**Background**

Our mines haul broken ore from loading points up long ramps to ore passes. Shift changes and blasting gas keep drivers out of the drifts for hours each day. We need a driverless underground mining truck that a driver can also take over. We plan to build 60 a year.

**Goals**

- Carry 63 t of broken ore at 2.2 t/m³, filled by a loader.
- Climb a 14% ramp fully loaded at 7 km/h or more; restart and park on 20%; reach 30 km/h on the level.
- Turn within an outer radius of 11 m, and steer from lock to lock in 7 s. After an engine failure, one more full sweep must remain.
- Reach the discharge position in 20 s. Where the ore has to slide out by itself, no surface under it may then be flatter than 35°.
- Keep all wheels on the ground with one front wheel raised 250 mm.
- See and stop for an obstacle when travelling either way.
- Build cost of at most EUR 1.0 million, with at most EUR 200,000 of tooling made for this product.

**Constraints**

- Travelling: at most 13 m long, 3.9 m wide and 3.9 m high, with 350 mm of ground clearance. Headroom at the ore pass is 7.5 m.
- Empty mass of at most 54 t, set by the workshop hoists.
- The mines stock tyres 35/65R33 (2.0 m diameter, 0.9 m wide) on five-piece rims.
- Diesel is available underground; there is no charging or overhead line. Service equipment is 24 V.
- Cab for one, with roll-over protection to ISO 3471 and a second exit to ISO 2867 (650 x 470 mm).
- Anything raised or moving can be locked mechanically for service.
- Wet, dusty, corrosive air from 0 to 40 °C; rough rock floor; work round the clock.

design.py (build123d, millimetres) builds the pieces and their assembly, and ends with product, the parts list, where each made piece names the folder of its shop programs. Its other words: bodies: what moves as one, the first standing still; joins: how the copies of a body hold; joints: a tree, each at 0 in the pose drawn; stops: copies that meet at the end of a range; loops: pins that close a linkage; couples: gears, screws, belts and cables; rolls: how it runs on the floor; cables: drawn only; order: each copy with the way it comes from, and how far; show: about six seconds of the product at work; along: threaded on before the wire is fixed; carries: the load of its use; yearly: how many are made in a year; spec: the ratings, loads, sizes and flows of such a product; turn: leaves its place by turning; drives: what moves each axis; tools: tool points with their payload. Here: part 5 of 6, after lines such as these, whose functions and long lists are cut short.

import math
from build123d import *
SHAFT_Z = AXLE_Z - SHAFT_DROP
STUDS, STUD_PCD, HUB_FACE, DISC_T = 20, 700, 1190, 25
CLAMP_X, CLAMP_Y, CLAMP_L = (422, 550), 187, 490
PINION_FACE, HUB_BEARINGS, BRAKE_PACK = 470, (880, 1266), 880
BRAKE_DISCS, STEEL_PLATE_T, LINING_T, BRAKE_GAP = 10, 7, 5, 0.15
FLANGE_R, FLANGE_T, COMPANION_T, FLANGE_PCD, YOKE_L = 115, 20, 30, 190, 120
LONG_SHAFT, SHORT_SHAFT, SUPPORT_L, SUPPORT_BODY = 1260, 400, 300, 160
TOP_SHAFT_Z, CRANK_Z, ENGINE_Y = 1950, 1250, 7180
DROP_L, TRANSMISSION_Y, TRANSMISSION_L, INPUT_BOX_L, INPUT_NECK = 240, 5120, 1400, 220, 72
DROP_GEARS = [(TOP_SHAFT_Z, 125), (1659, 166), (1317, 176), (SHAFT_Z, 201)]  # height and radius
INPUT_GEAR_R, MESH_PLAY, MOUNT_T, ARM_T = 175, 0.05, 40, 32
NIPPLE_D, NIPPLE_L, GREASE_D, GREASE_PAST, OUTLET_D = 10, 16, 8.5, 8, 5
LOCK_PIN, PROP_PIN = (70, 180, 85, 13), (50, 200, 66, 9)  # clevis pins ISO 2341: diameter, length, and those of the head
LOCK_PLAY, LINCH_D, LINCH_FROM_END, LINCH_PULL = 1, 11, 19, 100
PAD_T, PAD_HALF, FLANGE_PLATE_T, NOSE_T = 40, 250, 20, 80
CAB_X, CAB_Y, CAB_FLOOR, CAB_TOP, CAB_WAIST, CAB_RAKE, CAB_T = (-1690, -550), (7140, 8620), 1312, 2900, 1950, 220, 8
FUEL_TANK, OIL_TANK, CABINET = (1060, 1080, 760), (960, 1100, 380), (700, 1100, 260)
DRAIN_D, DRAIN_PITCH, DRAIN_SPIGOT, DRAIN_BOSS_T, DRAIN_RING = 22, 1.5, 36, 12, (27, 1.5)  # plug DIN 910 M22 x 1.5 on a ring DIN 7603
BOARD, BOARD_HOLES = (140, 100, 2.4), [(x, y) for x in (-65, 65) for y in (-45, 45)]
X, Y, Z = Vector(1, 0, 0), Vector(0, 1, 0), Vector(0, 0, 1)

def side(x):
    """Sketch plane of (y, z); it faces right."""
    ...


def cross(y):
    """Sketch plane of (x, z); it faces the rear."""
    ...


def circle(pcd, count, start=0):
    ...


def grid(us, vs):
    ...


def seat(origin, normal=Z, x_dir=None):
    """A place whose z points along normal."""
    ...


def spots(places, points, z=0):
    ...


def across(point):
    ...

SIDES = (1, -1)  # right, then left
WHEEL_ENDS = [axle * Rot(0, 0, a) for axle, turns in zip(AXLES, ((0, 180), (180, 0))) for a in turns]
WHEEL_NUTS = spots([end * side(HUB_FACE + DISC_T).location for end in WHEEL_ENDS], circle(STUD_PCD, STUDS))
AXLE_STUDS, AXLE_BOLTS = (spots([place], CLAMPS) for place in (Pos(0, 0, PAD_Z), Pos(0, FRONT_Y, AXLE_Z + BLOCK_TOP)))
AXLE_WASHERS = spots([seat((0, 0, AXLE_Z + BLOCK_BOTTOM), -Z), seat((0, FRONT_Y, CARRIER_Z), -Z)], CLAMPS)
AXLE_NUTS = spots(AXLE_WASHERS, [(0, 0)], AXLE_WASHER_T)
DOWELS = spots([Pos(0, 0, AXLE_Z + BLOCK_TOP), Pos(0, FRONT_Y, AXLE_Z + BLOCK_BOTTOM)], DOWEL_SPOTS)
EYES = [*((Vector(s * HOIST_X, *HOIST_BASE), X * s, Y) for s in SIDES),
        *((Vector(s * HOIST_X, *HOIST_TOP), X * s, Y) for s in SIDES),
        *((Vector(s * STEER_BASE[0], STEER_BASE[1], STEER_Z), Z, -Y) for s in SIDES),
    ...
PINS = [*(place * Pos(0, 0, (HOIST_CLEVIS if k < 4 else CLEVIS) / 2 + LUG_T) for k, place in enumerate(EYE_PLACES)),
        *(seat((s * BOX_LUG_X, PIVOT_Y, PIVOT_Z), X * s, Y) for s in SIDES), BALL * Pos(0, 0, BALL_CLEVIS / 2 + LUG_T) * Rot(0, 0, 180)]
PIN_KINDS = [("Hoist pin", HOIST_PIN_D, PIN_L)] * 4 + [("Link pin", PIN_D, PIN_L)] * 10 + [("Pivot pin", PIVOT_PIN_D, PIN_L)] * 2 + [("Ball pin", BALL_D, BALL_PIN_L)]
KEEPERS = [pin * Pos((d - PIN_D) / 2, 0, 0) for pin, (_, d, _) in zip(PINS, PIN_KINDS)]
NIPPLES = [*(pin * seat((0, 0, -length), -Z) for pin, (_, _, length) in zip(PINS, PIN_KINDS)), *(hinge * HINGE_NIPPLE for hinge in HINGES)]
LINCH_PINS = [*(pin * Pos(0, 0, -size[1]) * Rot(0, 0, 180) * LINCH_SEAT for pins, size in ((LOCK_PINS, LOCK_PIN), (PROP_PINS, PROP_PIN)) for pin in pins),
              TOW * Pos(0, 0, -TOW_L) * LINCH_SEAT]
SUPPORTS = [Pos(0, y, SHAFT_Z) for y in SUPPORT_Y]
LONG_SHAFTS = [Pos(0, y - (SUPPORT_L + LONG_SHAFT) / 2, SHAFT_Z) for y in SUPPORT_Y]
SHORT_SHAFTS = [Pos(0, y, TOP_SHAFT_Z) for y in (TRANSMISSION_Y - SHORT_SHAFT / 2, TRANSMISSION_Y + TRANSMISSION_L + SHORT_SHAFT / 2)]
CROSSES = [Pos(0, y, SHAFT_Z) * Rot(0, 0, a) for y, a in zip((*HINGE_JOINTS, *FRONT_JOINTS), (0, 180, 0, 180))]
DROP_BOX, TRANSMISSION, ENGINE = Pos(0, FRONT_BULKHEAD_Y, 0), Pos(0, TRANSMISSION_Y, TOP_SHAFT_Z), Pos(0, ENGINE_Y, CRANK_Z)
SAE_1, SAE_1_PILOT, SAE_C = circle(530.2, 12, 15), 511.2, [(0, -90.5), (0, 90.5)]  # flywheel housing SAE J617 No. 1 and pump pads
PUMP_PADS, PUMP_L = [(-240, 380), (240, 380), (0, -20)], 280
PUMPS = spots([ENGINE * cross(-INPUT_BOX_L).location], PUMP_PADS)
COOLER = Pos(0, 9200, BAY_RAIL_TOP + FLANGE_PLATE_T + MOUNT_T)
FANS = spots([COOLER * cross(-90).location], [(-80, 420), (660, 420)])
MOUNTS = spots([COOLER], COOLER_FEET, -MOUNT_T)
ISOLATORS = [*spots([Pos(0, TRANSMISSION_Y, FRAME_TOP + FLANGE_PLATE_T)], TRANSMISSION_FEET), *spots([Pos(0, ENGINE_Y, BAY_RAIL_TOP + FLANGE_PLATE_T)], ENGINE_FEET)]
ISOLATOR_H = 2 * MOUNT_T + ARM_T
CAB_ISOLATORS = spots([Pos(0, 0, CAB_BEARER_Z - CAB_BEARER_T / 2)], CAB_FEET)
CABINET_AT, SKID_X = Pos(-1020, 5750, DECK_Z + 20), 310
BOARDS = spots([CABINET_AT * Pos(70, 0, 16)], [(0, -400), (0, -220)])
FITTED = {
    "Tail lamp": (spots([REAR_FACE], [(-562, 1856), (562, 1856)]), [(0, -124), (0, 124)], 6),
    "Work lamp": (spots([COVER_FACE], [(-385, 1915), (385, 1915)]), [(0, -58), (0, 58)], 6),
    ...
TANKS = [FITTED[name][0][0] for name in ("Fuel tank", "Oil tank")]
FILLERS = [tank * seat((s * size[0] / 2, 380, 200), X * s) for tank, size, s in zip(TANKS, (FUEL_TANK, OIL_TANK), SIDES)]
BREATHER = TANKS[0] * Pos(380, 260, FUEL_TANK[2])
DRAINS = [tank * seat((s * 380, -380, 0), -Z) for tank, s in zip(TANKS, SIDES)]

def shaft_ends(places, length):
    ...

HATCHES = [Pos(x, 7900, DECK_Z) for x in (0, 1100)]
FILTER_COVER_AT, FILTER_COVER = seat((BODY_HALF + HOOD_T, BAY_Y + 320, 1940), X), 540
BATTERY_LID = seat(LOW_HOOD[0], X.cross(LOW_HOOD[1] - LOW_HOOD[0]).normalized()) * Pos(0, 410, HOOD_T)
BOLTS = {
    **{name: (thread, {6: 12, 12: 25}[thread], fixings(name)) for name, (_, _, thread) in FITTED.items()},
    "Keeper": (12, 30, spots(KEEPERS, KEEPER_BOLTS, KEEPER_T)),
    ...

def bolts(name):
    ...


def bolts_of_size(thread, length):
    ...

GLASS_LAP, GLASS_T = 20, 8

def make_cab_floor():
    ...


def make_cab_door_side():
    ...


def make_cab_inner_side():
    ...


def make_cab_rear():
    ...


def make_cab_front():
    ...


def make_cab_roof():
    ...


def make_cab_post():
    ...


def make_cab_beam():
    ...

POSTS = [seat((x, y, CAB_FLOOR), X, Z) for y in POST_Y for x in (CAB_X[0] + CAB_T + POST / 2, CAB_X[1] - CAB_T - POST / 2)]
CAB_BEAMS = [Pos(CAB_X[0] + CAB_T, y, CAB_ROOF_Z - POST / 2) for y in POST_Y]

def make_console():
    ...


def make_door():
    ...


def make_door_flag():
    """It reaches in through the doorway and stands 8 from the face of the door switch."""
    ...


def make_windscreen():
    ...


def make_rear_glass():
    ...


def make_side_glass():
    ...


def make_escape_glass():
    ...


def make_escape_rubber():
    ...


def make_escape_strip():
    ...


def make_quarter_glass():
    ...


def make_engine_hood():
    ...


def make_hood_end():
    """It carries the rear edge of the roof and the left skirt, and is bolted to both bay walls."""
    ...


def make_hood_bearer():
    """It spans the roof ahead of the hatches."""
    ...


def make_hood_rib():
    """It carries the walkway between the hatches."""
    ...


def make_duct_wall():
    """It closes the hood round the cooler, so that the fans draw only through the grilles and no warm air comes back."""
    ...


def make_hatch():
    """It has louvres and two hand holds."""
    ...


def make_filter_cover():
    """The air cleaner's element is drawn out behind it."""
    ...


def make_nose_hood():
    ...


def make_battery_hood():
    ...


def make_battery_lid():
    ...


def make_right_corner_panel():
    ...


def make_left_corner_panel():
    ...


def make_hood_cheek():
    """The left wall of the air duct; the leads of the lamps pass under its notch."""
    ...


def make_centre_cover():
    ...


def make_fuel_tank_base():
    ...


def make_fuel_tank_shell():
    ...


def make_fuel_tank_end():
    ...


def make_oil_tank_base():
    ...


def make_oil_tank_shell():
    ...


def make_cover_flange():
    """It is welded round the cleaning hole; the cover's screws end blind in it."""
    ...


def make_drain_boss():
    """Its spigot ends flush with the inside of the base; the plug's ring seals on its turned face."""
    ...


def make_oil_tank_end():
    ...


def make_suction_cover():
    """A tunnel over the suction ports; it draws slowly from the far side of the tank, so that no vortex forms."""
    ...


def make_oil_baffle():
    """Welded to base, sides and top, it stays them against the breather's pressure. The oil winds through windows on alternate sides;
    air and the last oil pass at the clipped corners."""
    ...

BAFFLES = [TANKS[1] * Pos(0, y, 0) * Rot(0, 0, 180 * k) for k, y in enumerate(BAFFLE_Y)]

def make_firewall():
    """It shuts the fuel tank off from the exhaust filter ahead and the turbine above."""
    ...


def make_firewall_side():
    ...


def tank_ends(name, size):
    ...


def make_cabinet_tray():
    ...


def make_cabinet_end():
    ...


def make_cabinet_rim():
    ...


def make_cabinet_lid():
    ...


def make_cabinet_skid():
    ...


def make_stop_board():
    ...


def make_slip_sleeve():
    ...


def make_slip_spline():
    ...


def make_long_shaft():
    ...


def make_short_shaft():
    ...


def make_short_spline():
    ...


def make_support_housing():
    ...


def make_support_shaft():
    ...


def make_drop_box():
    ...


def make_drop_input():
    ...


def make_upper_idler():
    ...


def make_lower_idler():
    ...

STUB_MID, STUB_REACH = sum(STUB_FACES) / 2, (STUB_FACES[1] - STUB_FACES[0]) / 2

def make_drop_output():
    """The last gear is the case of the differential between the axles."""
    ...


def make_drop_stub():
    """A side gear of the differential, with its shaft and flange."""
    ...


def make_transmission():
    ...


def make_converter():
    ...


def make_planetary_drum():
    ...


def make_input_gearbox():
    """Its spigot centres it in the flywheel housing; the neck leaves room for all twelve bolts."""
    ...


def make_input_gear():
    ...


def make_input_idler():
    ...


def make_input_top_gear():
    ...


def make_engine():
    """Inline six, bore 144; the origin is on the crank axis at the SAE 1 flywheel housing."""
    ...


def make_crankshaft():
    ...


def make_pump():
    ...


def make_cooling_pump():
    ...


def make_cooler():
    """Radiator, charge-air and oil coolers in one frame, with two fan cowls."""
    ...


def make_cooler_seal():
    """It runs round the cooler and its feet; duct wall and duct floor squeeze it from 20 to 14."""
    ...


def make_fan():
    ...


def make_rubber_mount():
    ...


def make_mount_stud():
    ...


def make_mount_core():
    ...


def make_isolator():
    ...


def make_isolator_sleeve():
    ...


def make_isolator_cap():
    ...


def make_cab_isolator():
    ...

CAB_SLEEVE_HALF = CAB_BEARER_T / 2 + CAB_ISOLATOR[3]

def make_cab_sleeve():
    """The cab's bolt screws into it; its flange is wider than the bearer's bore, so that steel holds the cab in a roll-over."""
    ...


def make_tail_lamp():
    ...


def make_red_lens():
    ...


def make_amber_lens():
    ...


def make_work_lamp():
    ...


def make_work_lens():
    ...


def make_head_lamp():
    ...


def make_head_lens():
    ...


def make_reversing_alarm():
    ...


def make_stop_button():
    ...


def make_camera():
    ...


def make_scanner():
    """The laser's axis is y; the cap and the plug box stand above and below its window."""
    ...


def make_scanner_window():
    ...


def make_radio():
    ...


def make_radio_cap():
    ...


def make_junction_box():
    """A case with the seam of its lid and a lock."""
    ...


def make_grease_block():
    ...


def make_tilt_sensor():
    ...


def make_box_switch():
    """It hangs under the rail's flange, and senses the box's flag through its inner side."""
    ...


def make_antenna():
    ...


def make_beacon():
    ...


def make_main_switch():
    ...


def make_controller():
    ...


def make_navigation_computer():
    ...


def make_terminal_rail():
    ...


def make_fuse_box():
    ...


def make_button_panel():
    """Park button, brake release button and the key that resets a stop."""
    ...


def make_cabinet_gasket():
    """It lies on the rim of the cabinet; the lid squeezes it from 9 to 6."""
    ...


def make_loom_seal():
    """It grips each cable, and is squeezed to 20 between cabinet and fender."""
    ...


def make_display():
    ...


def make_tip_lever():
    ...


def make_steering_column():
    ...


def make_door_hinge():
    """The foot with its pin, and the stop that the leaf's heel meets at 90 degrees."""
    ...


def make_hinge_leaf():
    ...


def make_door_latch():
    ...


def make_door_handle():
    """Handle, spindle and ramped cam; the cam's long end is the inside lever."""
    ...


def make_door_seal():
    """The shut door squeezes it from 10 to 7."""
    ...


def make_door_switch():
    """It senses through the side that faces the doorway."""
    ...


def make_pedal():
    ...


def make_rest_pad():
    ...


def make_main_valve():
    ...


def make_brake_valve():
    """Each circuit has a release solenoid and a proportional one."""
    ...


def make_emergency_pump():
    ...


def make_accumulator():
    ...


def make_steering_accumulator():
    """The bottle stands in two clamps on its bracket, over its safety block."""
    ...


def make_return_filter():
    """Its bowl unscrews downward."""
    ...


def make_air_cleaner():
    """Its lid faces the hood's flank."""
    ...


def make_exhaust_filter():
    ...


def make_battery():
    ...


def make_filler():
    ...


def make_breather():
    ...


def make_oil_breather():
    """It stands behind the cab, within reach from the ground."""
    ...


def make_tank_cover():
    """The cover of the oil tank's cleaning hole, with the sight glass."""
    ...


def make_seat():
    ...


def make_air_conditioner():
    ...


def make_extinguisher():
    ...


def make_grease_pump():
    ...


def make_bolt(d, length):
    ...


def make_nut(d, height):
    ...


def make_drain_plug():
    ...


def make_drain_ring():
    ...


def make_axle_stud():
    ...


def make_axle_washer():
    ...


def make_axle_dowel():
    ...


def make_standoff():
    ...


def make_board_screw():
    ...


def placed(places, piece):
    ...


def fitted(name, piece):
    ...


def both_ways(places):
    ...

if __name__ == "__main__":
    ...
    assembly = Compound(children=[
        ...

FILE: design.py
        *placed([place * Rot(0, 0, 180) for place in CROSSES[1:3]], make_slip_sleeve()),  # Slip sleeve
        *placed([place * Rot(0, 0, 180) for place in CROSSES[::3]], make_slip_spline()),  # Slip spline
        *placed(LONG_SHAFTS, make_long_shaft()),  # Long shaft
        *placed(shaft_ends(SHORT_SHAFTS, SHORT_SHAFT)[0::2], make_short_shaft()),  # Short shaft
        *placed(shaft_ends(SHORT_SHAFTS, SHORT_SHAFT)[1::2], make_short_spline()),  # Short spline
        *placed(SUPPORTS, make_support_housing()),  # Support housing
        *placed(SUPPORTS, make_support_shaft()),  # Support shaft
        DROP_BOX * make_drop_box(),  # Drop box-1
        DROP_BOX * Pos(0, 0, TOP_SHAFT_Z) * make_drop_input(),  # Drop input-1
        *placed([DROP_BOX * Pos(0, 0, DROP_GEARS[1][0])], make_upper_idler()),  # Upper idler
        *placed([DROP_BOX * Pos(0, 0, DROP_GEARS[2][0])], make_lower_idler()),  # Lower idler
        DROP_BOX * Pos(0, 0, SHAFT_Z) * make_drop_output(),  # Drop output-1
        *placed([DROP_BOX * Pos(0, STUB_MID, SHAFT_Z) * Rot(0, 0, a) for a in (0, 180)], make_drop_stub()),  # Drop stub
        TRANSMISSION * make_transmission(),  # Transmission-1
        TRANSMISSION * make_converter(),  # Converter-1
        TRANSMISSION * make_planetary_drum(),  # Planetary drum-1
        ENGINE * make_input_gearbox(),  # Input gearbox-1
        ENGINE * make_input_gear(),  # Input gear-1
        ENGINE * Pos(0, 0, (TOP_SHAFT_Z - CRANK_Z) / 2) * make_input_idler(),  # Input idler-1
        ENGINE * Pos(0, 0, TOP_SHAFT_Z - CRANK_Z) * make_input_top_gear(),  # Input top gear-1
        ENGINE * make_engine(),  # Engine-1
        ENGINE * make_crankshaft(),  # Crankshaft-1
        *placed(PUMPS, make_pump()),  # Pump
        COOLER * make_cooler(),  # Cooler-1
        COOLER * make_cooler_seal(),  # Cooler seal-1
        *placed(FANS, make_fan()),  # Fan
        *placed(MOUNTS, make_rubber_mount()),  # Rubber mount
        *placed(MOUNTS, make_mount_stud()),  # Mount stud

        *placed(MOUNTS, make_mount_core()),  # Mount core
        *placed(both_ways(spots(ISOLATORS, [(0, 0)], ISOLATOR_H / 2)), make_isolator()),  # Isolator
        *placed(ISOLATORS, make_isolator_sleeve()),  # Isolator sleeve
        *placed(ISOLATORS, make_isolator_cap()),  # Isolator cap
        *placed(both_ways(CAB_ISOLATORS), make_cab_isolator()),  # Cab isolator
        *placed(CAB_ISOLATORS, make_cab_sleeve()),  # Cab sleeve

        Pos() * make_cab_floor(),  # Cab floor-1
        *placed(POSTS, make_cab_post()),  # Cab post
        *placed(CAB_BEAMS, make_cab_beam()),  # Cab beam
        Pos() * make_cab_door_side(),  # Cab door side-1
        Pos() * make_cab_inner_side(),  # Cab inner side-1
        Pos() * make_console(),  # Console-1
        Pos() * make_cab_rear(),  # Cab rear-1
        Pos() * make_cab_front(),  # Cab front-1
        Pos() * make_cab_roof(),  # Cab roof-1
        Pos() * make_door(),  # Door-1
        Pos() * make_door_flag(),  # Door flag-1
        Pos() * make_windscreen(),  # Windscreen-1
        Pos() * make_rear_glass(),  # Rear glass-1
        Pos() * make_side_glass(),  # Side glass-1
        Pos() * make_escape_glass(),  # Escape glass-1
        Pos() * make_escape_rubber(),  # Escape rubber-1
        Pos() * make_escape_strip(),  # Escape strip-1
        *placed([Pos(x, 0, 0) for x in (CAB_X[1], CAB_X[0] - GLASS_T)], make_quarter_glass()),  # Quarter glass
        Pos() * make_engine_hood(),  # Engine hood-1
        Pos() * make_hood_end(),  # Hood end-1
        Pos() * make_hood_bearer(),  # Hood bearer-1
        Pos() * make_hood_rib(),  # Hood rib-1
        Pos() * make_nose_hood(),  # Nose hood-1
        Pos() * make_duct_wall(),  # Duct wall-1
        Pos() * make_right_corner_panel(),  # Right corner panel-1
        Pos() * make_hood_cheek(),  # Hood cheek-1
        Pos() * make_battery_hood(),  # Battery hood-1
        Pos() * make_left_corner_panel(),  # Left corner panel-1
        *placed(HATCHES, make_hatch()),  # Hatch
        FILTER_COVER_AT * make_filter_cover(),  # Filter cover-1
        BATTERY_LID * make_battery_lid(),  # Battery lid-1
        Pos() * make_centre_cover(),  # Centre cover-1
        *fitted("Fuel tank", make_fuel_tank_base()),  # Fuel tank base
        *fitted("Fuel tank", make_fuel_tank_shell()),  # Fuel tank shell
        *placed(tank_ends("Fuel tank", FUEL_TANK), make_fuel_tank_end()),  # Fuel tank end
        *fitted("Oil tank", make_oil_tank_base()),  # Oil tank base
        *fitted("Oil tank", make_oil_tank_shell()),  # Oil tank shell
        *placed(tank_ends("Oil tank", OIL_TANK), make_oil_tank_end()),  # Oil tank end
        TANKS[1] * make_suction_cover(),  # Suction cover-1
        *placed(BAFFLES, make_oil_baffle()),  # Oil baffle
        *fitted("Tank cover", make_cover_flange()),  # Cover flange
        *placed(DRAINS, make_drain_boss()),  # Drain boss
        *placed(spots(DRAINS, [(0, 0)], DRAIN_BOSS_T), make_drain_ring()),  # Drain ring
        *placed(spots(DRAINS, [(0, 0)], DRAIN_BOSS_T + DRAIN_RING[1]), make_drain_plug()),  # Drain plug
        Pos() * make_firewall(),  # Firewall-1
        Pos() * make_firewall_side(),  # Firewall side-1
        *placed(FILLERS, make_filler()),  # Filler
        BREATHER * make_breather(),  # Breather-1
        CABINET_AT * make_cabinet_tray(),  # Cabinet tray-1
        *placed(spots([CABINET_AT], [(0, s * (CABINET[1] / 2 - 5)) for s in SIDES]), make_cabinet_end()),  # Cabinet end
        *placed(spots([CABINET_AT], [(s * SKID_X, 0) for s in SIDES]), make_cabinet_skid()),  # Cabinet skid
        CABINET_AT * make_cabinet_rim(),  # Cabinet rim-1
        CABINET_AT * make_cabinet_lid(),  # Cabinet lid-1
        CABINET_AT * make_cabinet_gasket(),  # Cabinet gasket-1
        Pos() * make_loom_seal(),  # Loom seal-1
        *placed(BOARDS, make_stop_board()),  # Stop board
        *placed(spots(BOARDS, BOARD_HOLES), make_standoff()),  # Standoff
        *placed(spots(BOARDS, BOARD_HOLES, BOARD[2]), make_board_screw()),  # Board screw

        *fitted("Tail lamp", make_tail_lamp()),  # Tail lamp
        *fitted("Tail lamp", make_red_lens()),  # Red lens
        *fitted("Tail lamp", make_amber_lens()),  # Amber lens
        *fitted("Work lamp", make_work_lamp()),  # Work lamp
        *placed(spots(FITTED["Work lamp"][0], grid((-20, 20), (-20, 20))), make_work_lens()),  # Work lens
        *fitted("Head lamp", make_head_lamp()),  # Head lamp
        *fitted("Head lamp", make_head_lens()),  # Head lens
        *fitted("Reversing alarm", make_reversing_alarm()),  # Reversing alarm
        *fitted("Stop button", make_stop_button()),  # Stop button
        *fitted("Camera", make_camera()),  # Camera
        *fitted("Scanner", make_scanner()),  # Scanner
        *fitted("Scanner", make_scanner_window()),  # Scanner window
        *fitted("Radio", make_radio()),  # Radio
        *placed([FITTED["Radio"][0][0] * seat((0, s * 118, 170), Y * s) for s in SIDES], make_radio_cap()),  # Radio cap
        *fitted("Junction box", make_junction_box()),  # Junction box
        *fitted("Grease block", make_grease_block()),  # Grease block
        *fitted("Box switch", make_box_switch()),  # Box switch
        *fitted("Tilt sensor", make_tilt_sensor()),  # Tilt sensor
        *fitted("Antenna", make_antenna()),  # Antenna
        *fitted("Beacon", make_beacon()),  # Beacon
        *fitted("Main switch", make_main_switch()),  # Main switch
        *fitted("Controller", make_controller()),  # Controller
        *fitted("Navigation computer", make_navigation_computer()),  # Navigation computer
        *fitted("Terminal rail", make_terminal_rail()),  # Terminal rail
        *fitted("Display", make_display()),  # Display
        *fitted("Tip lever", make_tip_lever()),  # Tip lever
        *fitted("Steering column", make_steering_column()),  # Steering column
        *fitted("Door hinge", make_door_hinge()),  # Door hinge
        *fitted("Door hinge", make_hinge_leaf()),  # Hinge leaf
        *fitted("Door latch", make_door_latch()),  # Door latch
        *fitted("Door latch", make_door_handle()),  # Door handle
        *fitted("Door switch", make_door_switch()),  # Door switch
        Pos() * make_door_seal(),  # Door seal-1
        *fitted("Pedal", make_pedal()),  # Pedal
        *fitted("Rest pad", make_rest_pad()),  # Rest pad
        *fitted("Main valve", make_main_valve()),  # Main valve
        *fitted("Brake valve", make_brake_valve()),  # Brake valve
        *fitted("Accumulator", make_accumulator()),  # Accumulator
        *fitted("Steering accumulator", make_steering_accumulator()),  # Steering accumulator
        *fitted("Return filter", make_return_filter()),  # Return filter
        *fitted("Air cleaner", make_air_cleaner()),  # Air cleaner
        *fitted("Exhaust filter", make_exhaust_filter()),  # Exhaust filter
        *fitted("Battery", make_battery()),  # Battery
        *fitted("Seat", make_seat()),  # Seat
        *fitted("Air conditioner", make_air_conditioner()),  # Air conditioner
        *fitted("Extinguisher", make_extinguisher()),  # Extinguisher
        *fitted("Grease pump", make_grease_pump()),  # Grease pump
        *fitted("Fuse box", make_fuse_box()),  # Fuse box
        *fitted("Button panel", make_button_panel()),  # Button panel
        *fitted("Oil breather", make_oil_breather()),  # Oil breather
        *fitted("Tank cover", make_tank_cover()),  # Tank cover
        *fitted("Cooling pump", make_cooling_pump()),  # Cooling pump
        *fitted("Emergency pump", make_emergency_pump()),  # Emergency pump

        *placed(AXLE_BOLTS, make_bolt(36, CLAMP_L)),  # Axle bolt
        *placed(AXLE_STUDS, make_axle_stud()),  # Axle stud
        *placed(AXLE_WASHERS, make_axle_washer()),  # Axle washer
        *placed(DOWELS, make_axle_dowel()),  # Axle dowel
        *placed(AXLE_NUTS, make_nut(36, 31)),  # Axle nut
        *placed(WHEEL_NUTS, make_nut(24, 21.5)),  # Wheel nut
        *placed(bolts_of_size(6, 12), make_bolt(6, 12)),  # Bolt M6x12
        *placed(bolts_of_size(12, 20), make_bolt(12, 20)),  # Bolt M12x20
        *placed(bolts_of_size(12, 25), make_bolt(12, 25)),  # Bolt M12x25
        *placed(bolts_of_size(12, 30), make_bolt(12, 30)),  # Bolt M12x30
        *placed(bolts_of_size(12, 35), make_bolt(12, 35)),  # Bolt M12x35
        *placed(bolts_of_size(12, 40), make_bolt(12, 40)),  # Bolt M12x40
        *placed(bolts_of_size(16, 50), make_bolt(16, 50)),  # Bolt M16x50
        *placed(bolts_of_size(20, 60), make_bolt(20, 60)),  # Bolt M20x60
        *placed(bolts_of_size(20, 130), make_bolt(20, 130)),  # Bolt M20x130
        *placed(bolts_of_size(24, 70), make_bolt(24, 70)),  # Bolt M24x70
        *placed(bolts_of_size(36, 100), make_bolt(36, 100)),  # Bolt M36x100
    ])


# ================================================================ product
S355, S235, WEAR = "structural steel S355", "mild steel S235", "wear steel 450 HB"
ORANGE, RED, WHITE, YELLOW, GREY, DARK = "#d2502a paint", "#b8402a paint", "#e6e6e2 paint", "#f0c010 paint", "#6f6e80 paint", "#34323a paint"
BLACK, STEEL = "black plastic", "steel"
ESCAPE = "emergency exit window: toughened glass 8 mm in a rubber section with pull-out filler strip and ring"


def made(material, finish, *names):
    return {name: {"folder": name.lower().replace(" ", "_"), "material": material, "finish": finish} for name in names}


def bought(what, material, **parts):
    """The parts of one bought unit: finish, kilograms and, if any, threads."""
    return {name.replace("_", " "): {"bought": what, "material": material, "finish": finish, "grams": round(1000 * kg), **({"threads": threads[0]} if threads else {})}
            for name, (finish, kg, *threads) in parts.items()}


def tapped(places, d, pitch, depth, male=False):
    return [{"male": male, "d": d, "pitch": pitch, "from": list(p.position), "to": list((p * Pos(0, 0, -depth)).position)} for p in places]


def flange_threads(*faces):
    return tapped(spots([seat((0, y, 0), Y * way) for y, way in faces], circle(FLANGE_PCD, 4, 45)), 16, 2, COMPANION_T)


PIECES = {
    **made(S355, ORANGE, "Rear belly", "Rear rail", "Axle cross plate", "Bearing cross plate", "End cross plate", "Rear bulkhead", "Nose plate", "Tongue",
           "Tongue gusset", "Hinge housing", "Steering stop", "Rear flange", "Outrigger", "Outrigger cap", "Hoist base lug", "Steering base lug", "Axle pad", "Slope flange",
           "Gear plate", "Gear rib", "Member top", "Cross member", "Member end", "Member cap", "Tow lug", "Sensor bracket", "Prop boss", "Prop rest", "Lock lug", "Nose lock lug",
           "Front bulkhead", "Right front rail", "Left front rail", "Ball plate", "Ball lug", "Strut plate", "Frame rod lug", "Engine cross plate", "Right front flange", "Left front flange", "Arch plate", "Rail tie",
           "Fork plate", "Steering fork", "Steering ear", "Mudguard", "Right bay wall", "Left bay wall", "Right fender", "Left fender", "Right bay floor",
           "Left bay floor", "Right sill", "Left sill", "Rear cab bearer", "Front cab bearer", "Bearer web", "Bearer gusset", "Roll stop", "Front tow eye", "Belly guard",
           "Lamp bar", "Right lamp housing", "Left lamp housing", "Right lamp cover", "Left lamp cover", "Lamp visor", "Scanner guard", "Camera guard", "Pivot lug", "Pivot boss"),
    **made(S355, DARK, "Bumper", "Bumper end", "Nose guard", "Nose visor",
           "Carrier plate", "Carrier nose", "Carrier arm", "Carrier web", "Carrier tie", "Carrier beam", "Carrier shelf", "Carrier rib",
           "Carrier rod lug", "Ball housing", "Cross rod", "Cab floor", "Cab post", "Cab beam", "Console"),
    **made(WEAR, RED, "Rear floor", "Floor wing", "Front floor", "Trough wall", "Well front", "Well roof", "Deflector", "Well cap", "Lower side", "Bow", "Lower corner", "Box side",
           "Upper corner", "Head wall", "Ramp"),
    **made(S355, RED, "Tail beam", "Side rim", "Corner rim", "Head rim", "Rim strap", "Lifting ear", "Outer hoist lug", "Inner hoist lug", "Hoist rib", "Runner", "Box flag", "Bow rib",
           "Tie lug", "Roof boss"),
    **made(S355, "red paint", "Lock bar", "Box prop"),
    **made(S355, WHITE, "Cab door side", "Cab inner side", "Cab rear", "Cab front", "Cab roof", "Door", "Door flag"),
    **made(S235, ORANGE, "Engine hood", "Hood end", "Hood bearer", "Hood rib", "Nose hood", "Duct wall", "Duct floor", "Right corner panel", "Hood cheek", "Battery hood",
           "Left corner panel", "Hatch", "Filter cover", "Battery lid", "Centre cover", "Cabinet tray", "Cabinet end", "Cabinet rim", "Cabinet skid", "Cabinet lid"),
    **made(S235, DARK, "Fuel tank base", "Fuel tank shell", "Fuel tank end", "Oil tank base", "Oil tank shell", "Oil tank end", "Suction cover", "Oil baffle",
           "Cover flange", "Drain boss", "Firewall", "Firewall side"),
    **made(S235, YELLOW, "Rail foot", "Handrail", "Mid rail", "Step"),
    **made(S355, "zinc steel", "Keeper", "Pin head", "End cap", "Ball spacer", "Ball washer", "Bearing cap"),
    **made("steel C45", "zinc steel", "Hinge spacer"),
    **made("steel C45", STEEL, "Setting ring"),
    **made("alloy steel 42CrMo4", "zinc steel", "Tow pin"),
    **made("alloy steel 42CrMo4", STEEL, "Hinge pin", "Link pin", "Hoist pin", "Ball pin", "Pivot pin"),
    **made("phosphor bronze", "bronze", "Pivot bush"),
    **made("FR4", "green plastic", "Stop board"),

    **bought("wheel: radial tyre 35/65R33 on five-piece rim 33-28.00/3.5", "rubber NR", Tyre=("#58565a rubber", 950)),
    **bought("wheel: radial tyre 35/65R33 on five-piece rim 33-28.00/3.5", S355, Rim=(ORANGE, 360), Side_ring=(ORANGE, 60), Lock_ring=(ORANGE, 9)),
    **bought("planetary drive axle 19.04:1 with spring-applied wet brakes", "cast steel",
             Axle_housing=(GREY, 1250), Axle_bowl=(DARK, 22), Pinion_housing=(GREY, 56), Pinion=(STEEL, 28, flange_threads((PINION_FACE, 1))), Pinion_bearing=(STEEL, 4),
             Differential=(STEEL, 160), Differential_bearing=(STEEL, 7), Half_shaft=(STEEL, 75),
             Hub=(GREY, 340, tapped(spots([side(HUB_FACE + 56).location], circle(STUD_PCD, STUDS)), 24, 3, 40, True)),
             Hub_cone=(STEEL, 19), Hub_cup=(STEEL, 8), Ring_gear=(STEEL, 125), Planet=(STEEL, 21), Planet_carrier=(GREY, 115), Brake_housing=(GREY, 170),
             Brake_springs=(STEEL, 16), Brake_piston=(STEEL, 60), Brake_plate=(STEEL, 8), Brake_disc=("bronze", 5), Face_seal=(STEEL, 10)),
    **bought("cardan shaft with slip spline, 25 kNm", "steel C45", Flange_yoke=(DARK, 12), Cross=(STEEL, 5), Slip_sleeve=(DARK, 19), Slip_spline=(STEEL, 15)),
    **bought("cardan shaft 1260 long, 25 kNm", "steel C45", Long_shaft=(DARK, 70)),
    **bought("short-coupled cardan shaft with wing joints and slip spline, 375 to 425 long, 25 kNm", "steel C45", Short_shaft=(DARK, 23), Short_spline=(DARK, 21)),
    **bought("flange bearing unit for cardan shafts, 90 mm", "cast iron", Support_housing=(DARK, 36),
             Support_shaft=(STEEL, 31, flange_threads((SUPPORT_L / 2, 1), (-SUPPORT_L / 2, -1)))),
    **bought("transfer gearbox 1.6:1 with lockable differential between the axles", "cast iron", Drop_box=(GREY, 340), Drop_input=(STEEL, 58, flange_threads((DROP_L + 40, 1))),
             Upper_idler=(STEEL, 81), Lower_idler=(STEEL, 89), Drop_output=(STEEL, 105), Drop_stub=(STEEL, 19, flange_threads((STUB_REACH, 1)))),
    **bought("six-speed planetary gearbox 4.00 to 0.67 with lock-up converter, retarder and speed sensor", "cast iron", Transmission=(GREY, 520),
             Converter=(STEEL, 190, flange_threads((TRANSMISSION_L, 1))), Planetary_drum=(STEEL, 390, flange_threads((0, -1)))),
    **bought("input gearbox 1:1, SAE 1, with three SAE C pump drives", "cast iron",
             Input_gearbox=(GREY, 390, tapped([ENGINE.inverse() * place * Pos(0, 0, -25) for place in bolts("Pump")], 16, 2, 29)),
             Input_gear=(STEEL, 75), Input_idler=(STEEL, 71), Input_top_gear=(STEEL, 85, flange_threads((TRANSMISSION_Y + TRANSMISSION_L + SHORT_SHAFT - ENGINE_Y, -1)))),
    **bought("diesel engine (motor) 16.1 L, 565 kW at 1900 rpm, 3260 Nm, with lagged exhaust side, starter, controller and alternator 24 V 150 A", "cast iron",
             Engine=("#3f6f4f paint", 1350, tapped(spots([cross(0).location], SAE_1), 12, 1.75, 30)), Crankshaft=(STEEL, 330)),
    **bought("variable piston pump 100 cm3, 21.5 MPa, SAE C, with through drive", "cast iron", Pump=(DARK, 45, tapped(spots([Pos(0, 0, PUMP_L)], FITTED["Cooling pump"][1]), 12, 1.75, 22))),
    **bought("tandem gear pump 2 x 32 cm3 with common inlet, SAE A", "aluminium A380", Cooling_pump=(DARK, 6)),
    **bought("emergency steering pump 12 L/min at 21.5 MPa with motor 24 V 250 A, contactor and pressure switch", S235, Emergency_pump=(DARK, 28)),
    **bought("cooler pack for water, charge air and oil, with two guarded fans on hydraulic motors 15 kW", "aluminium 6061-T6", Cooler=(DARK, 380), Fan=(BLACK, 12)),
    **bought("bonded rubber mount 100 x 40, M16 stud and M16 core", "rubber NR", Rubber_mount=("black rubber", 0.27)),
    **bought("bonded rubber mount 100 x 40, M16 stud and M16 core", "steel C45", Mount_stud=("zinc steel", 0.27, tapped([Pos()], 16, 2, 18, True)),
             Mount_core=("zinc steel", 0.33, tapped([Pos(0, 0, MOUNT_T)], 16, 2, 22))),
    **bought("rubber half of a captive isolator 120, 16 kN each way", "rubber NR", Isolator=("black rubber", 0.42)),
    **bought("flanged sleeve of a captive isolator 120", "steel C45", Isolator_sleeve=("zinc steel", 1.2)),
    **bought("rebound washer of a captive isolator 120", "steel C45", Isolator_cap=("zinc steel", 0.69)),
    **bought("rubber half of a roll-over cab isolator 100", "rubber NR", Cab_isolator=("black rubber", 0.23)),
    **bought("flanged sleeve M36 of a roll-over cab isolator 100, 800 kN", "alloy steel 42CrMo4", Cab_sleeve=("zinc steel", 2.8, tapped([Pos(0, 0, CAB_SLEEVE_HALF)], 36, 4, 80))),
    **bought("double-acting two-stage telescopic hydraulic cylinder, bores 180 and 150, stroke 2040, with load-holding valve", S355, Hoist_barrel=(ORANGE, 108), Hoist_stage=("chrome", 58), Hoist_rod=("chrome", 92)),
    **bought("hydraulic cylinder 140/70, stroke 980", S355, Steering_barrel=(ORANGE, 80), Steering_rod=("chrome", 45)),
    **bought("hydro-pneumatic suspension strut (cylinder) 150/110 with height sensor", S355, Strut_barrel=(DARK, 45), Strut_rod=("chrome", 40)),
    **bought("spherical plain bearing GE80, 80 x 120, wide inner ring", "bearing steel 100Cr6", Eye_race=(STEEL, 1.1), Eye_ball=(STEEL, 1.3)),
    **bought("spherical plain bearing GE110, 110 x 160 x 70", "bearing steel 100Cr6", Hoist_race=(STEEL, 2.4), Hoist_ball=(STEEL, 2.4)),
    **bought("spherical plain bearing GEH100, 100 x 160 x 85", "bearing steel 100Cr6", Nose_race=(STEEL, 2.4), Nose_ball=(STEEL, 3.8)),
    **bought("tapered roller bearing 32224, 120 x 215 x 61.5", "bearing steel 100Cr6", Hinge_cup=(STEEL, 3), Hinge_cone=(STEEL, 6.2)),
    **bought("lip seal 150 x 180 x 15", "rubber NBR", Hinge_seal=("black rubber", 0.15)),
    **bought("pack of shim rings DIN 988, 120 x 150", "spring steel", Hinge_shim=(STEEL, 0.1)),
    **bought("grease nipple DIN 71412, M10", "free-cutting steel 11SMnPb30", Grease_nipple=("zinc steel", 0.01, tapped([Pos()], NIPPLE_D, 1.5, 8, True))),
    **bought("rubber grommet 140", "rubber NBR", Grommet=("black rubber", 0.2)),
    **bought("rubber grommet 260", "rubber NBR", Tank_grommet=("black rubber", 0.37)),
    **bought("absolute angle encoder with screw-in drive shaft M12, CAN, 24 V", "stainless steel 304", Hinge_sensor=(BLACK, 0.7),
             Sensor_shaft=(STEEL, 0.12, tapped([Pos(0, 0, -50)], 12, 1.75, 16, True))),
    **bought("LED tail, stop and turn lamp 24 V 12 W", "PC", Tail_lamp=("#e0602c plastic", 0.7), Red_lens=("#ff2a14 plastic", 0.2), Amber_lens=("#ffb020 plastic", 0.15)),
    **bought("LED reversing lamp 24 V 20 W", "aluminium A380", Work_lamp=("#8a5560 paint", 0.8), Work_lens=("white plastic", 0.01)),
    **bought("LED head lamp 24 V 50 W", "aluminium A380", Head_lamp=(DARK, 1.8), Head_lens=("white plastic", 0.15)),
    **bought("reversing alarm 24 V 5 W", "PA6", Reversing_alarm=("#6a4a50 plastic", 0.3)),
    **bought("emergency stop button, two break contacts 24 V 3 A", "PA6", Stop_button=("red plastic", 0.08)),
    **bought("camera, Ethernet, 24 V 5 W", "aluminium A380", Camera=(DARK, 0.7)),
    **bought("laser scanner 190 degrees, 80 m, Ethernet, 24 V 25 W", "aluminium A380", Scanner=("#c8c4cc paint", 6), Scanner_window=("#38202a plastic", 0.8)),
    **bought("wireless link with antenna, Ethernet, 24 V 15 W", "PC", Radio=("#8c7088 plastic", 2.4), Radio_cap=("#d8d4dc plastic", 0.2)),
    **bought("junction box with CAN input and output module and Ethernet switch, 24 V 15 A", S235, Junction_box=(ORANGE, 4)),
    **bought("grease distributor, eight outlets", S235, Grease_block=(ORANGE, 5)),
    **bought("inductive box-down switch, range 20, 24 V", "PA6", Box_switch=(BLACK, 0.2)),
    **bought("tilt sensor in a guard, CAN, 24 V", S235, Tilt_sensor=(ORANGE, 2)),
    **bought("antenna with its radio, Ethernet, 24 V 10 W", "PC", Antenna=(BLACK, 0.5)),
    **bought("LED beacon 24 V 10 W", "PC", Beacon=("#ffa010 plastic", 0.7)),
    **bought("lockable main switch 24 V 500 A with fuses 500 A and 125 A", "PA6", Main_switch=("red plastic", 0.6)),
    **bought("vehicle and safety controller, CAN, 24 V 60 A, with fused outputs", "aluminium A380", Controller=(DARK, 2)),
    **bought("navigation computer with gyro, video unit and Ethernet switch, CAN, 24 V 80 W", "aluminium A380", Navigation_computer=(DARK, 9)),
    **bought("terminal blocks on a mounting rail, 24 V 20 A", "PA6", Terminal_rail=("grey plastic", 0.5)),
    **bought("fuse box 24 V 150 A, six ways, with return bar", "PA6", Fuse_box=(BLACK, 1.5)),
    **bought("button panel: park button with two break contacts, release button and reset key with change-over contacts, 24 V", "PA6", Button_panel=(BLACK, 0.4)),
    **bought("sponge rubber strip 40 x 20, self-adhesive", "foam", Cooler_seal=("black rubber", 0.6)),
    **bought("sponge rubber strip 22 x 9, self-adhesive", "foam", Cabinet_gasket=("black rubber", 0.11)),
    **bought("split rubber cable entry for twenty-five cables", "rubber NBR", Loom_seal=("black rubber", 1.3)),
    **bought("touch display, CAN, 24 V 15 W", "ABS", Display=(BLACK, 1.8)),
    **bought("joystick, CAN, 24 V", "PA6", Tip_lever=(BLACK, 0.4)),
    **bought("steering wheel on a hydraulic orbital pilot unit, 80 cm3", "cast iron", Steering_column=(BLACK, 10)),
    **bought("electronic pedal, CAN, 24 V", "aluminium A380", Pedal=(BLACK, 1.2)),
    **bought("door hinge with stop at 90 degrees", S235, Door_hinge=(DARK, 0.75), Hinge_leaf=(DARK, 0.45)),
    **bought("quarter-turn door latch with detent and inside lever", S235, Door_latch=(DARK, 0.8), Door_handle=(DARK, 0.7)),
    **bought("inductive door switch, range 12, two contacts 24 V", "PA6", Door_switch=(BLACK, 0.1)),
    **bought("hollow sponge rubber door seal 18 x 10", "foam", Door_seal=("black rubber", 0.2)),
    **bought("rubber rest pad on a steel plate", "rubber NR", Rest_pad=("black rubber", 13)),
    **bought("steering and hoist valve with relief, steering priority, accumulator charging and bleed-down, 350 L/min; steering piloted by oil and by CAN, "
             "hoist pilots on a supply of their own, 24 V 1.5 A", "cast iron", Main_valve=(DARK, 70)),
    **bought("two-circuit proportional brake valve with release valves and accumulator charging, solenoids 24 V 1 A", "cast iron", Brake_valve=(DARK, 32)),
    **bought("gas accumulator 4 L", S355, Accumulator=(DARK, 16)),
    **bought("bladder accumulator 32 L, 33 MPa, charged to 7 MPa, with safety block, clamps and bracket", S355, Steering_accumulator=(DARK, 110)),
    **bought("return filter 800 L/min with bypass", "aluminium A380", Return_filter=(DARK, 16)),
    **bought("air cleaner", "PP", Air_cleaner=(BLACK, 30)),
    **bought("exhaust particle filter and silencer in an insulating jacket", "stainless steel 304", Exhaust_filter=("stainless steel", 125)),
    **bought("battery 12 V 180 Ah", "PP", Battery=(BLACK, 46)),
    **bought("self-sealing fast-fill coupling with weld-on boss", S235, Filler=(STEEL, 0.9)),
    **bought("tank breather with filter, level cut-off and weld-on boss", S235, Breather=(STEEL, 0.9)),
    **bought("screw plug with collar DIN 910, M22 x 1.5", "free-cutting steel 11SMnPb30", Drain_plug=("zinc steel", 0.075, tapped([Pos()], DRAIN_D, DRAIN_PITCH, 14, True))),
    **bought("sealing ring DIN 7603 A, 22 x 27 x 1.5", "copper", Drain_ring=("copper", 0.003)),
    **bought("pressurising breather filter, 0.035 MPa", "aluminium A380", Oil_breather=(DARK, 0.9)),
    **bought("tank cleaning cover with seal and sight glass", "aluminium A380", Tank_cover=(DARK, 1)),
    **bought("suspension seat", "foam", Seat=("#28282c plastic", 45)),
    **bought("cab air conditioner 24 V 25 A", S235, Air_conditioner=(WHITE, 60)),
    **bought("fire suppression bottle 45 L", S235, Extinguisher=("red paint", 70)),
    **bought("grease pump 24 V 4 A", "PA6", Grease_pump=(DARK, 14)),
    **bought("reflective film", "PVC", Reflector=("#e6c020 plastic", 0.15)),
    **bought("laminated safety glass 8 mm", "glass", Windscreen=("#60788a glass", 15)),
    **bought("laminated safety glass 8 mm, rear", "glass", Rear_glass=("#60788a glass", 4.8)),
    **bought("laminated safety glass 8 mm, side", "glass", Side_glass=("#60788a glass", 9.3)),
    **bought(ESCAPE, "glass", Escape_glass=("#60788a glass", 6.9)),
    **bought(ESCAPE, "rubber NBR", Escape_rubber=("black rubber", 1.1), Escape_strip=("red rubber", 0.1)),
    **bought("laminated safety glass 8 mm, quarter", "glass", Quarter_glass=("#60788a glass", 3.5)),
    **bought("hexagon bolt M36 x 490, grade 10.9", "bolt steel 23MnB4", Axle_bolt=("zinc steel", 4.4, tapped([Pos(0, 0, 110 - CLAMP_L)], 36, 4, 110, True))),
    **bought("hexagon nut M36, grade 10", "bolt steel 23MnB4", Axle_nut=("zinc steel", 0.39, tapped([Pos(0, 0, 31)], 36, 4, 31))),
    **bought("stud M36 x 490, grade 10.9", "bolt steel 23MnB4",
             Axle_stud=("zinc steel", 3.9, tapped([Pos()], 36, 4, PAD_T, True) + tapped([Pos(0, 0, 110 - CLAMP_L)], 36, 4, 110, True))),
    **bought("hardened washer ISO 7089, 37 x 66 x 5", "steel C45", Axle_washer=("zinc steel", 0.09)),
    **bought("dowel pin ISO 2338, 30 m6 x 70", "steel C45", Axle_dowel=(STEEL, 0.39)),
    **bought("clevis pin ISO 2341, 70 x 180, hardened and tempered", "alloy steel 42CrMo4", Lock_pin=("zinc steel", 5.9)),
    **bought("clevis pin ISO 2341, 50 x 200, hardened and tempered", "alloy steel 42CrMo4", Prop_pin=("zinc steel", 3.3)),
    **bought("linch pin (spring clip) 11 x 80", "spring steel", Linch_pin=("zinc steel", 0.09)),
    **bought("hexagon standoff M4 x 10, male and female", "brass C360", Standoff=("brass", 0.003, tapped([Pos()], 4, 0.7, 8) + tapped([Pos(0, 0, -10)], 4, 0.7, 6, True))),
    "Wheel nut": {"bought": "ISO4032 M24"},
    "Board screw": {"bought": "ISO7045 M4x8"},
    **{f"Bolt M{d}x{length}": {"bought": f"ISO4017 M{d}x{length}"} for d, length, _ in BOLTS.values() if d < 36},
    **bought("hexagon bolt M36 x 100, grade 10.9", "bolt steel 23MnB4", Bolt_M36x100=("zinc steel", 1.25, tapped([Pos()], 36, 4, 100, True))),
}

REAR, FRONT, BOX, CARRIER, DOOR = "rear frame", "front frame", "box", "front axle", "door"
SIDE_NAMES = ("right", "left")
WHEEL_NAMES = [f"{end} {s} wheel" for end in ("rear", "front") for s in SIDE_NAMES]
UP, DOWN, FORE, AFT, OUT = Z * 2600, Z * -2600, Y * 2600, Y * -2600, X * 2600
ROUND_SHAFT = [X * 70, Z * 250]
BODIES, JOINS, COUNT = {REAR: []}, [], {}


def own(body, name, which=1):
    """Gives copies to a body. which: how many there are, or a list of their numbers."""
    numbers = range(1, which + 1) if isinstance(which, int) else which
    copies = [f"{name}-{k}" for k in numbers]
    BODIES.setdefault(body, []).extend(copies)
    COUNT[name] = max(COUNT.get(name, 0), *numbers)
    return copies


def step(copies, way=None):
    if way is None:
        return [{"put": copies}]
    if isinstance(way, Vector):
        return [{"put": copies, "from": list(way.normalized()), "travel": way.length}]
    return [{"put": copies, "path": [list(move) for move in way]}]


def put(body, name, which, way, *onto, join="weld"):
    """Steps for the copies of one piece, joined to what is named. Even copies stand on the left, and come in from there."""
    copies, moves = own(body, name, which), [way] if isinstance(way, Vector) else way or []
    for k, copy in enumerate(copies):
        for other in onto:
            if isinstance(other, tuple):
                partners = [other[k % 2]]
            elif other not in COUNT:
                partners = [other]
            else:
                partners = [f"{other}-{k % 2 + 1}"] if len(copies) > 1 and COUNT[other] == 2 else [f"{other}-{n + 1}" for n in range(COUNT[other])]
            JOINS.extend([copy, partner, join] for partner in partners)
    if len(copies) > 1 and any(move.X for move in moves):
        return step(copies[::2], way) + step(copies[1::2], across(way) if isinstance(way, Vector) else [across(move) for move in way])
    return step(copies, way)


def screw(body, what, which=slice(None), then=()):
    """Steps for the bolts of one fastening, each coming in along its own axis. then: the way further out, for bolts on the right."""
    d, length, places = BOLTS[what]
    names = list(BOLTS)
    before = sum(len(bolts(name)) for name in names[:names.index(what)] if BOLTS[name][:2] == (d, length))
    ways = {}
    for k in range(len(places))[which]:
        moves = [Plane(places[k]).z_dir * (length + 3), *(across(move) if places[k].position.X < 0 else move for move in then)]
        ways.setdefault(tuple(tuple(round(v, 4) for v in move) for move in moves), []).extend(own(body, f"Bolt M{d}x{length}", [before + k + 1]))
    return [s for moves, copies in ways.items() for s in step(copies, moves)]


def nth(n, count):
    """The bolts of the nth copy, each copy having so many."""
    return slice((n - 1) * count, n * count)


def mount(body, name, which=None, way=None, then=(), **extras):
    """Steps for pieces of equipment and their screws. extras: further parts of the unit, and how many each has."""
    places, holes, _ = FITTED[name]
    steps = []
    for k in which or range(1, len(places) + 1):
        copies = own(body, name, [k]) + [c for part, n in extras.items() for c in own(body, part.replace("_", " "), range(n * (k - 1) + 1, n * k + 1))]
        steps += step(copies, way or Plane(places[k - 1]).z_dir * 300) + screw(body, name, nth(k, len(holes)), then)
    return steps


def group(name, way, *steps):
    return [{"group": name, "steps": [s for some in steps for s in some]}, *step(["@" + name], way)]


def nipple(body, n):
    return step(own(body, "Grease nipple", [n]), Plane(NIPPLES[n - 1]).z_dir * 30)


def pin(body, *numbers, then=()):
    """Steps for pins, their keepers and the keepers' bolts. then: the way further out, for those on the right."""
    steps = []
    for n in numbers:
        place, (name, _, length) = Plane(PINS[n - 1]), PIN_KINDS[n - 1]
        aside = [across(move) if place.origin.X < 0 else move for move in then]
        steps += group(f"pin {n}", [place.z_dir * (length + NIPPLE_L + 25), *aside], step(own(body, name, [PIN_KINDS[:n].count(PIN_KINDS[n - 1])])), nipple(body, n))
        steps += step(own(body, "Keeper", [n]), [place.x_dir * 15, place.z_dir * 40]) + screw(body, "Keeper", nth(n, 2), then)
    return steps


def linch(body, n, *holder, then=()):
    return put(body, "Linch pin", [n], [Plane(LINCH_PINS[n - 1]).z_dir * LINCH_PULL, *then], *holder, join="clamp")


def lock_pin(n, bore):
    """A clevis pin lies loose in its bore; its linch pin keeps it in."""
    return [*put(FRONT, "Lock pin", [n], Z * (LOCK_PIN[1] + 20), bore, join="rests"), *linch(FRONT, n, f"Lock pin-{n}")]


def prop_pin(n):
    """Pins 1 and 2 are the feet of the props and stay in; 3 and 4 are drawn by hand."""
    s, prop = SIDES[(n - 1) % 2], f"{SIDE_NAMES[(n - 1) % 2]} prop"
    out, inward = X * s * (PROP_PIN[1] + 20), [X * -150 * s, UP]
    if n <= 2:
        return [*put(REAR, "Prop pin", [n], out, f"Prop boss-{n}", join="rests"), *linch(REAR, n + 2, f"Prop pin-{n}", then=inward)]
    return [*put(f"{prop} pin", "Prop pin", [n], out), *linch(f"{prop} clip", n + 2, then=inward)]


def eye_bearing(n, holder, body, frame):
    """A spherical bearing pressed into an eye; its ball stays with the pin."""
    kind, k = ("Hoist", n) if n <= 4 else ("Eye", n - 4)
    JOINS.append([f"{kind} race-{k}", holder, "press"])
    return step(own(body, f"{kind} race", [k]) + own(frame, f"{kind} ball", [k]), EYES[n - 1][1] * 200)


def cylinder(kind, k, parts, eyes, frames, way):
    """The group of one cylinder or strut with its two bearings."""
    bodies = [f"{SIDE_NAMES[k]} {kind} {part}".lower() for part in parts]
    copies = [own(body, f"{kind} {part}", [k + 1])[0] for body, part in zip(bodies, parts)]
    return group(f"{SIDE_NAMES[k]} {kind}".lower(), way, step(copies), *(eye_bearing(eyes[e] + k, copies[-e], bodies[-e], frames[e]) for e in (0, 1)))

def axle(k, frame, end):
    """All parts of one axle."""
    def numbers(n, count):
        return range(n * count + 1, (n + 1) * count + 1)
    fixed = {"Axle housing": 1, "Axle bowl": 1, "Pinion housing": 1, "Pinion bearing": 2, "Differential bearing": 2, "Hub cone": 4, "Ring gear": 2,
             "Brake housing": 2, "Brake springs": 2, "Brake piston": 2, "Brake plate": 2 * (BRAKE_DISCS + 1), "Face seal": 2}
    turning = {"Hub": 1, "Hub cup": 2, "Planet": 3, "Planet carrier": 1, "Brake disc": BRAKE_DISCS}
    return [*(c for name, count in fixed.items() for c in own(frame, name, numbers(k, count))),
            *own(f"{end} pinion", "Pinion", [k + 1]), *own(f"{end} differential", "Differential", [k + 1]), *own(f"{end} differential", "Half shaft", numbers(k, 2)),
            *(c for n in (2 * k, 2 * k + 1) for name, count in turning.items() for c in own(WHEEL_NAMES[n], name, numbers(n, count)))]


def slip_shaft(name, k, inner, outer, pinion, way):
    """A cardan shaft from the drop box to a pinion, and its bolts. inner, outer: the numbers of its joints."""
    copies = [*own("drop output", "Flange yoke", [inner]), *own(f"{name} first cross", "Cross", [inner]), *own(f"{name} sleeve", "Slip sleeve", [k]),
              *own(f"{name} spline", "Slip spline", [k]), *own(f"{name} second cross", "Cross", [outer]), *own(pinion, "Flange yoke", [outer])]
    return step(copies, way) + screw("drop output", "Flange yoke", nth(inner, 4), ROUND_SHAFT) + screw(pinion, "Flange yoke", nth(outer, 4), ROUND_SHAFT)


def wheel(n):
    body, way = WHEEL_NAMES[n], OUT * SIDES[n % 2]
    return (step([c for name in ("Rim", "Tyre", "Side ring", "Lock ring") for c in own(body, name, [n + 1])], way)
            + step(own(body, "Wheel nut", range(n * STUDS + 1, (n + 1) * STUDS + 1)), way))


def hinge_half(n):
    """One bearing of the hinge with its cap, seal and spacer; the setting ring goes in before the lower one."""
    way = Z * 300 * SIDES[(n - 1) % 2]
    JOINS.append([f"Hinge cup-{n}", f"Hinge housing-{(n + 1) // 2}", "press"])
    return [*([] if n % 2 else put(FRONT, "Setting ring", [n // 2], way)), *step(own(REAR, "Hinge cup", [n]) + own(FRONT, "Hinge cone", [n]), way),
            *put(REAR, "Bearing cap", [n], way), *screw(REAR, "Bearing cap", nth(n, 6)),
            *put(REAR, "Hinge seal", [n], way, f"Bearing cap-{n}", join="press"), *put(FRONT, "Hinge spacer", [n], way)]


def tank(name, k, way, inside=(), outside=()):
    """inside: pieces that are welded in through the open ends; outside: those that are welded on the shell. Each has its number and its way."""
    # Only the bosses of filler and breather are welded; their inserts screw in after painting
    base, shell = f"{name} base", f"{name} shell"
    return [*group(name.lower(), UP, put(FRONT, base, 1, None), put(FRONT, "Drain boss", [k], Z * -100, f"{base}-1"), put(FRONT, shell, 1, UP, base),
                   *(put(FRONT, piece, [n], end, base, shell) for piece, n, end in inside),
                   put(FRONT, f"{name} end", 2, UP, base, shell), put(FRONT, "Filler", [k], way, shell),
                   *(put(FRONT, piece, [n], out, shell) for piece, n, out in outside),
                   put(FRONT, "Drain ring", [k], Z * -30), put(FRONT, "Drain plug", [k], Z * -30)), *screw(FRONT, name)]


def isolators(rubber, sleeve, numbers, then=()):
    """The two rubbers go into a seat from above and below, and the sleeve up through both. then: the way further out from below."""
    return [s for n in numbers for piece, k, way in ((rubber, 2 * n - 1, [Z * 80]), (rubber, 2 * n, [Z * -40, *then]), (sleeve, n, [Z * -120, *then]))
            for s in put(FRONT, piece, [k], way)]


RAILS, WALLS, FLOORS, SILLS = ((f"Right {part}-1", f"Left {part}-1") for part in ("front rail", "bay wall", "bay floor", "sill"))
ORDER = [
    # Each weldment is bored and painted before its bushes, bearings and equipment go in. Welds are MAG, their beads left out
    # rear frame
    *put(REAR, "Rear belly", 1, None),
    *put(REAR, "Rear rail", 2, UP, "Rear belly"),
    *put(REAR, "Pivot boss", [1, 2], X * 300, "Rear rail"),
    *put(REAR, "Pivot boss", [3, 4], X * -300, "Rear rail"),
    *put(REAR, "Axle cross plate", 1, UP, "Rear rail"),
    *put(REAR, "Bearing cross plate", 1, UP, "Rear rail", "Rear belly"),
    *put(REAR, "End cross plate", 1, UP, "Rear rail", "Rear belly"),
    *put(REAR, "Rear bulkhead", 1, UP, "Rear belly"),
    *put(REAR, "Nose plate", 2, UP, "Rear belly", "End cross plate", "Rear bulkhead"),
    *put(REAR, "Tongue", 2, FORE, "Rear bulkhead"),
    *put(REAR, "Tongue gusset", 2, FORE, "Rear bulkhead", "Tongue-2"),
    *put(REAR, "Hinge housing", 2, Z * 400, "Tongue"),
    *put(REAR, "Steering stop", 2, FORE, "Rear bulkhead"),
    *put(REAR, "Outrigger", 2, OUT, "Rear rail"),
    *put(REAR, "Rear flange", 2, UP, "Rear rail", "End cross plate"),
    *put(REAR, "Outrigger cap", 2, OUT, "Outrigger"),
    *put(REAR, "Hoist base lug", 4, AFT, "Outrigger"),
    *put(REAR, "Steering base lug", 4, FORE, "Outrigger", "Rear rail"),
    *put(REAR, "Axle pad", 2, DOWN, "Rear rail"),
    *put(REAR, "Slope flange", 2, DOWN, "Rear rail", "Axle pad"),
    *put(REAR, "Gear plate", 1, UP, "Rear rail"),
    *put(REAR, "Member top", 1, AFT, "Rear rail", "Gear plate"),
    *put(REAR, "Cross member", 1, DOWN, "Rear rail", "Gear plate", "Member top"),
    *put(REAR, "Gear rib", 1, AFT, "Gear plate"),
    *put(REAR, "Member end", 2, OUT, "Cross member"),
    *put(REAR, "Member cap", 2, OUT, "Rear rail", "Cross member", "Member end"),
    *put(REAR, "Tow lug", 2, AFT, "Cross member"),
    *put(REAR, "Prop boss", 4, OUT, "Rear rail"),
    *put(REAR, "Prop rest", 2, OUT, "Rear rail"),
    *(s for n in (1, 2) for s in put(REAR, "Nose lock lug", [n], -OUT, "Nose plate-2")),
    *put(REAR, "Tow pin", 1, UP, "Tow lug-2", join="rests"), *linch(REAR, 7, "Tow pin-1"),
    *put("right prop", "Box prop", [1], OUT), *put("left prop", "Box prop", [2], -OUT), *(s for n in range(1, 5) for s in prop_pin(n)),
    *put(REAR, "Axle dowel", 2, DOWN, "Axle pad", join="press"),
    *put(REAR, "Pivot bush", [1, 2], X * 300, "Rear rail", ("Pivot boss-1", "Pivot boss-2"), join="press"),
    *put(REAR, "Pivot bush", [3, 4], X * -300, "Rear rail", ("Pivot boss-3", "Pivot boss-4"), join="press"),
    *(s for n in (1, 2, 3, 4) for s in hinge_half(n)), *nipple(REAR, 18), *nipple(REAR, 19),
    *(s for n, plate in enumerate(("Axle", "Bearing", "End")) for s in put(REAR, "Grommet", [2 * n + 1, 2 * n + 2], [Y * 100, X * -100], f"{plate} cross plate", join="press")),
    *put(REAR, "Grommet", range(7, 11), X * 70, "Rear rail", join="press"),

    *group("front frame", FORE,
           put(FRONT, "Front bulkhead", 1, None),
           put(FRONT, "Right front rail", 1, FORE, "Front bulkhead"),
           put(FRONT, "Left front rail", 1, FORE, "Front bulkhead"),
           put(FRONT, "Ball plate", 1, DOWN, *RAILS),
           put(FRONT, "Ball lug", 2, DOWN, "Ball plate"),
           put(FRONT, "Strut plate", 2, UP, *RAILS),
           put(FRONT, "Frame rod lug", 2, UP, RAILS[1]),
           put(FRONT, "Engine cross plate", 2, UP, *RAILS),
           put(FRONT, "Arch plate", 1, DOWN, *RAILS),
           put(FRONT, "Rail tie", 1, DOWN, *RAILS, "Engine cross plate-1"),
           put(FRONT, "Right front flange", 1, UP, RAILS[0], "Front bulkhead"),
           put(FRONT, "Left front flange", 1, UP, RAILS[1], "Front bulkhead"),
           put(FRONT, "Roll stop", 2, OUT, RAILS),
           put(FRONT, "Fork plate", 3, AFT, "Front bulkhead"),
           put(FRONT, "Steering fork", 1, AFT, "Front bulkhead"),
           put(FRONT, "Steering ear", 2, AFT, "Front bulkhead"),
           put(FRONT, "Mudguard", 2, OUT, RAILS),
           put(FRONT, "Lock lug", [1, 2], AFT, "Front bulkhead"),
           put(FRONT, "Lock lug", [3, 4], AFT, "Mudguard-2"),
           put(FRONT, "Right bay wall", 1, OUT, RAILS[0]),
           put(FRONT, "Left bay wall", 1, -OUT, RAILS[1]),
           put(FRONT, "Right fender", 1, UP, "Mudguard-1", WALLS[0], "Right front flange"),
           put(FRONT, "Left fender", 1, UP, "Mudguard-2", WALLS[1], "Left front flange"),
           put(FRONT, "Right bay floor", 1, OUT, RAILS[0], WALLS[0]),
           put(FRONT, "Left bay floor", 1, -OUT, RAILS[1], WALLS[1]),
           put(FRONT, "Rear cab bearer", 1, -OUT, WALLS[1], RAILS[1]),
           put(FRONT, "Bearer web", 1, -OUT, FLOORS[1], RAILS[1]),
           put(FRONT, "Right sill", 1, FORE, RAILS[0], WALLS[0], FLOORS[0]),
           put(FRONT, "Left sill", 1, -OUT, RAILS[1], WALLS[1], FLOORS[1], SILLS[0], "Rear cab bearer", "Bearer web"),
           put(FRONT, "Front cab bearer", 1, UP, "Bearer web", SILLS[1]),
           put(FRONT, "Bearer gusset", 2, [Y * 200, UP], "Bearer web", "Front cab bearer"),
           put(FRONT, "Bumper", 1, FORE, *SILLS),
           put(FRONT, "Bumper end", 2, FORE, "Bumper", SILLS),
           put(FRONT, "Duct floor", 1, UP, "Right front flange", "Left front flange", *SILLS),
           put(FRONT, "Nose guard", 1, UP, "Bumper"),
           put(FRONT, "Nose visor", 1, UP, "Nose guard"),
           put(FRONT, "Front tow eye", 2, DOWN, FLOORS, SILLS),
           put(FRONT, "Rail foot", 4, UP, "Right fender"),
           put(FRONT, "Rail foot", range(5, 11), UP, "Left fender"),
           *(put(FRONT, "Handrail", [n], UP, f"Rail foot-{2 * n - 1}", f"Rail foot-{2 * n}") for n in range(1, 6)),
           *(put(FRONT, "Mid rail", [n], AFT if n == 5 else OUT * SIDES[n > 2], f"Handrail-{n}") for n in range(1, 6)),
           put(FRONT, "Step", 2, DOWN, ("Mudguard-1", SILLS[1]))),
    *put(FRONT, "Tank grommet", 2, X * -100, RAILS, join="press"), *put(FRONT, "Grommet", [11, 12], X * -100, RAILS, join="press"),
    *put(FRONT, "Grommet", [13], X * 100, RAILS[1], join="press"),
    # The forks pass the spacers with 2 to spare on each side; the shims then slide in, and the pins go through them.
    *step(own(FRONT, "Hinge shim", 4), X * 300),
    *put(FRONT, "Hinge pin", 2, [Z * 480, OUT]), *put(FRONT, "Pin head", 2, [Z * 200, OUT]), *(s for what in ("Pin head", "Hinge pin") for s in screw(FRONT, what, then=[Z * 120, OUT])),
    *put(FRONT, "End cap", 2, Z * -200), *screw(FRONT, "End cap"),
    *put(REAR, "Sensor bracket", 1, UP), *screw(REAR, "Sensor bracket"),
    *step(own(REAR, "Hinge sensor") + own(FRONT, "Sensor shaft"), UP), *screw(REAR, "Hinge sensor"),

    # axles and suspension
    *step(axle(0, REAR, "rear"), DOWN),
    *put(REAR, "Axle stud", 8, DOWN), *put(REAR, "Axle washer", 8, DOWN), *put(REAR, "Axle nut", 8, DOWN),
    *(s for k in (0, 1) for s in cylinder("Strut", k, ("barrel", "rod"), (9, 11), (FRONT, CARRIER), DOWN)),
    *pin(FRONT, 9, 10, then=[X * -100]),
    *group("cross rod", DOWN, put("cross rod", "Cross rod", 1, None), eye_bearing(13, "Cross rod-1", "cross rod", CARRIER), eye_bearing(14, "Cross rod-1", "cross rod", FRONT)),
    *pin(FRONT, 14, then=[X * -100]),
    *group("carrier", DOWN,
           put(CARRIER, "Carrier plate", 1, None),
           put(CARRIER, "Carrier nose", 1, DOWN, "Carrier plate"),
           put(CARRIER, "Ball housing", 1, AFT, "Carrier nose"),
           put(CARRIER, "Carrier web", 2, DOWN, "Carrier plate"),
           put(CARRIER, "Carrier arm", 2, DOWN, "Carrier plate", "Carrier nose", "Carrier web"),
           put(CARRIER, "Carrier tie", 1, DOWN, "Carrier web"),
           put(CARRIER, "Carrier beam", 2, DOWN, "Carrier web-1", "Carrier web-2"),
           put(CARRIER, "Carrier shelf", 1, DOWN, "Carrier beam", "Carrier web"),
           put(CARRIER, "Carrier rod lug", 2, UP, "Carrier shelf"),
           put(CARRIER, "Carrier rib", 2, UP, "Carrier shelf", "Carrier beam-2", "Carrier rod lug-2"),
           put(CARRIER, "Ball washer", [2], -OUT), screw(CARRIER, "Ball washer", nth(2, 4)),
           step(own(CARRIER, "Nose race") + own(FRONT, "Nose ball"), OUT),
           put(CARRIER, "Ball washer", [1], OUT), screw(CARRIER, "Ball washer", nth(1, 4)),
           put(CARRIER, "Axle dowel", [3, 4], UP, "Carrier plate", join="press"),
           step(axle(1, CARRIER, "front"), UP),
           put(CARRIER, "Axle bolt", 8, UP), put(CARRIER, "Axle washer", range(9, 17), DOWN), put(CARRIER, "Axle nut", range(9, 17), DOWN)),
    *put(FRONT, "Ball spacer", 2, DOWN), *pin(FRONT, 17, then=[DOWN]),
    *pin(CARRIER, 11, 12, then=[Y * -30]), *pin(CARRIER, 13, then=[X * -100]),

    # drive line
    *step([*own(FRONT, "Drop box"), *own("drop input", "Drop input"), *own("upper drop idler", "Upper idler"), *own("lower drop idler", "Lower idler"),
           *own("drop output", "Drop output"), *own("drop output", "Drop stub", 2)], [Y * 10, Z * 18, Y * 64, UP]),
    *screw(FRONT, "Drop box"),
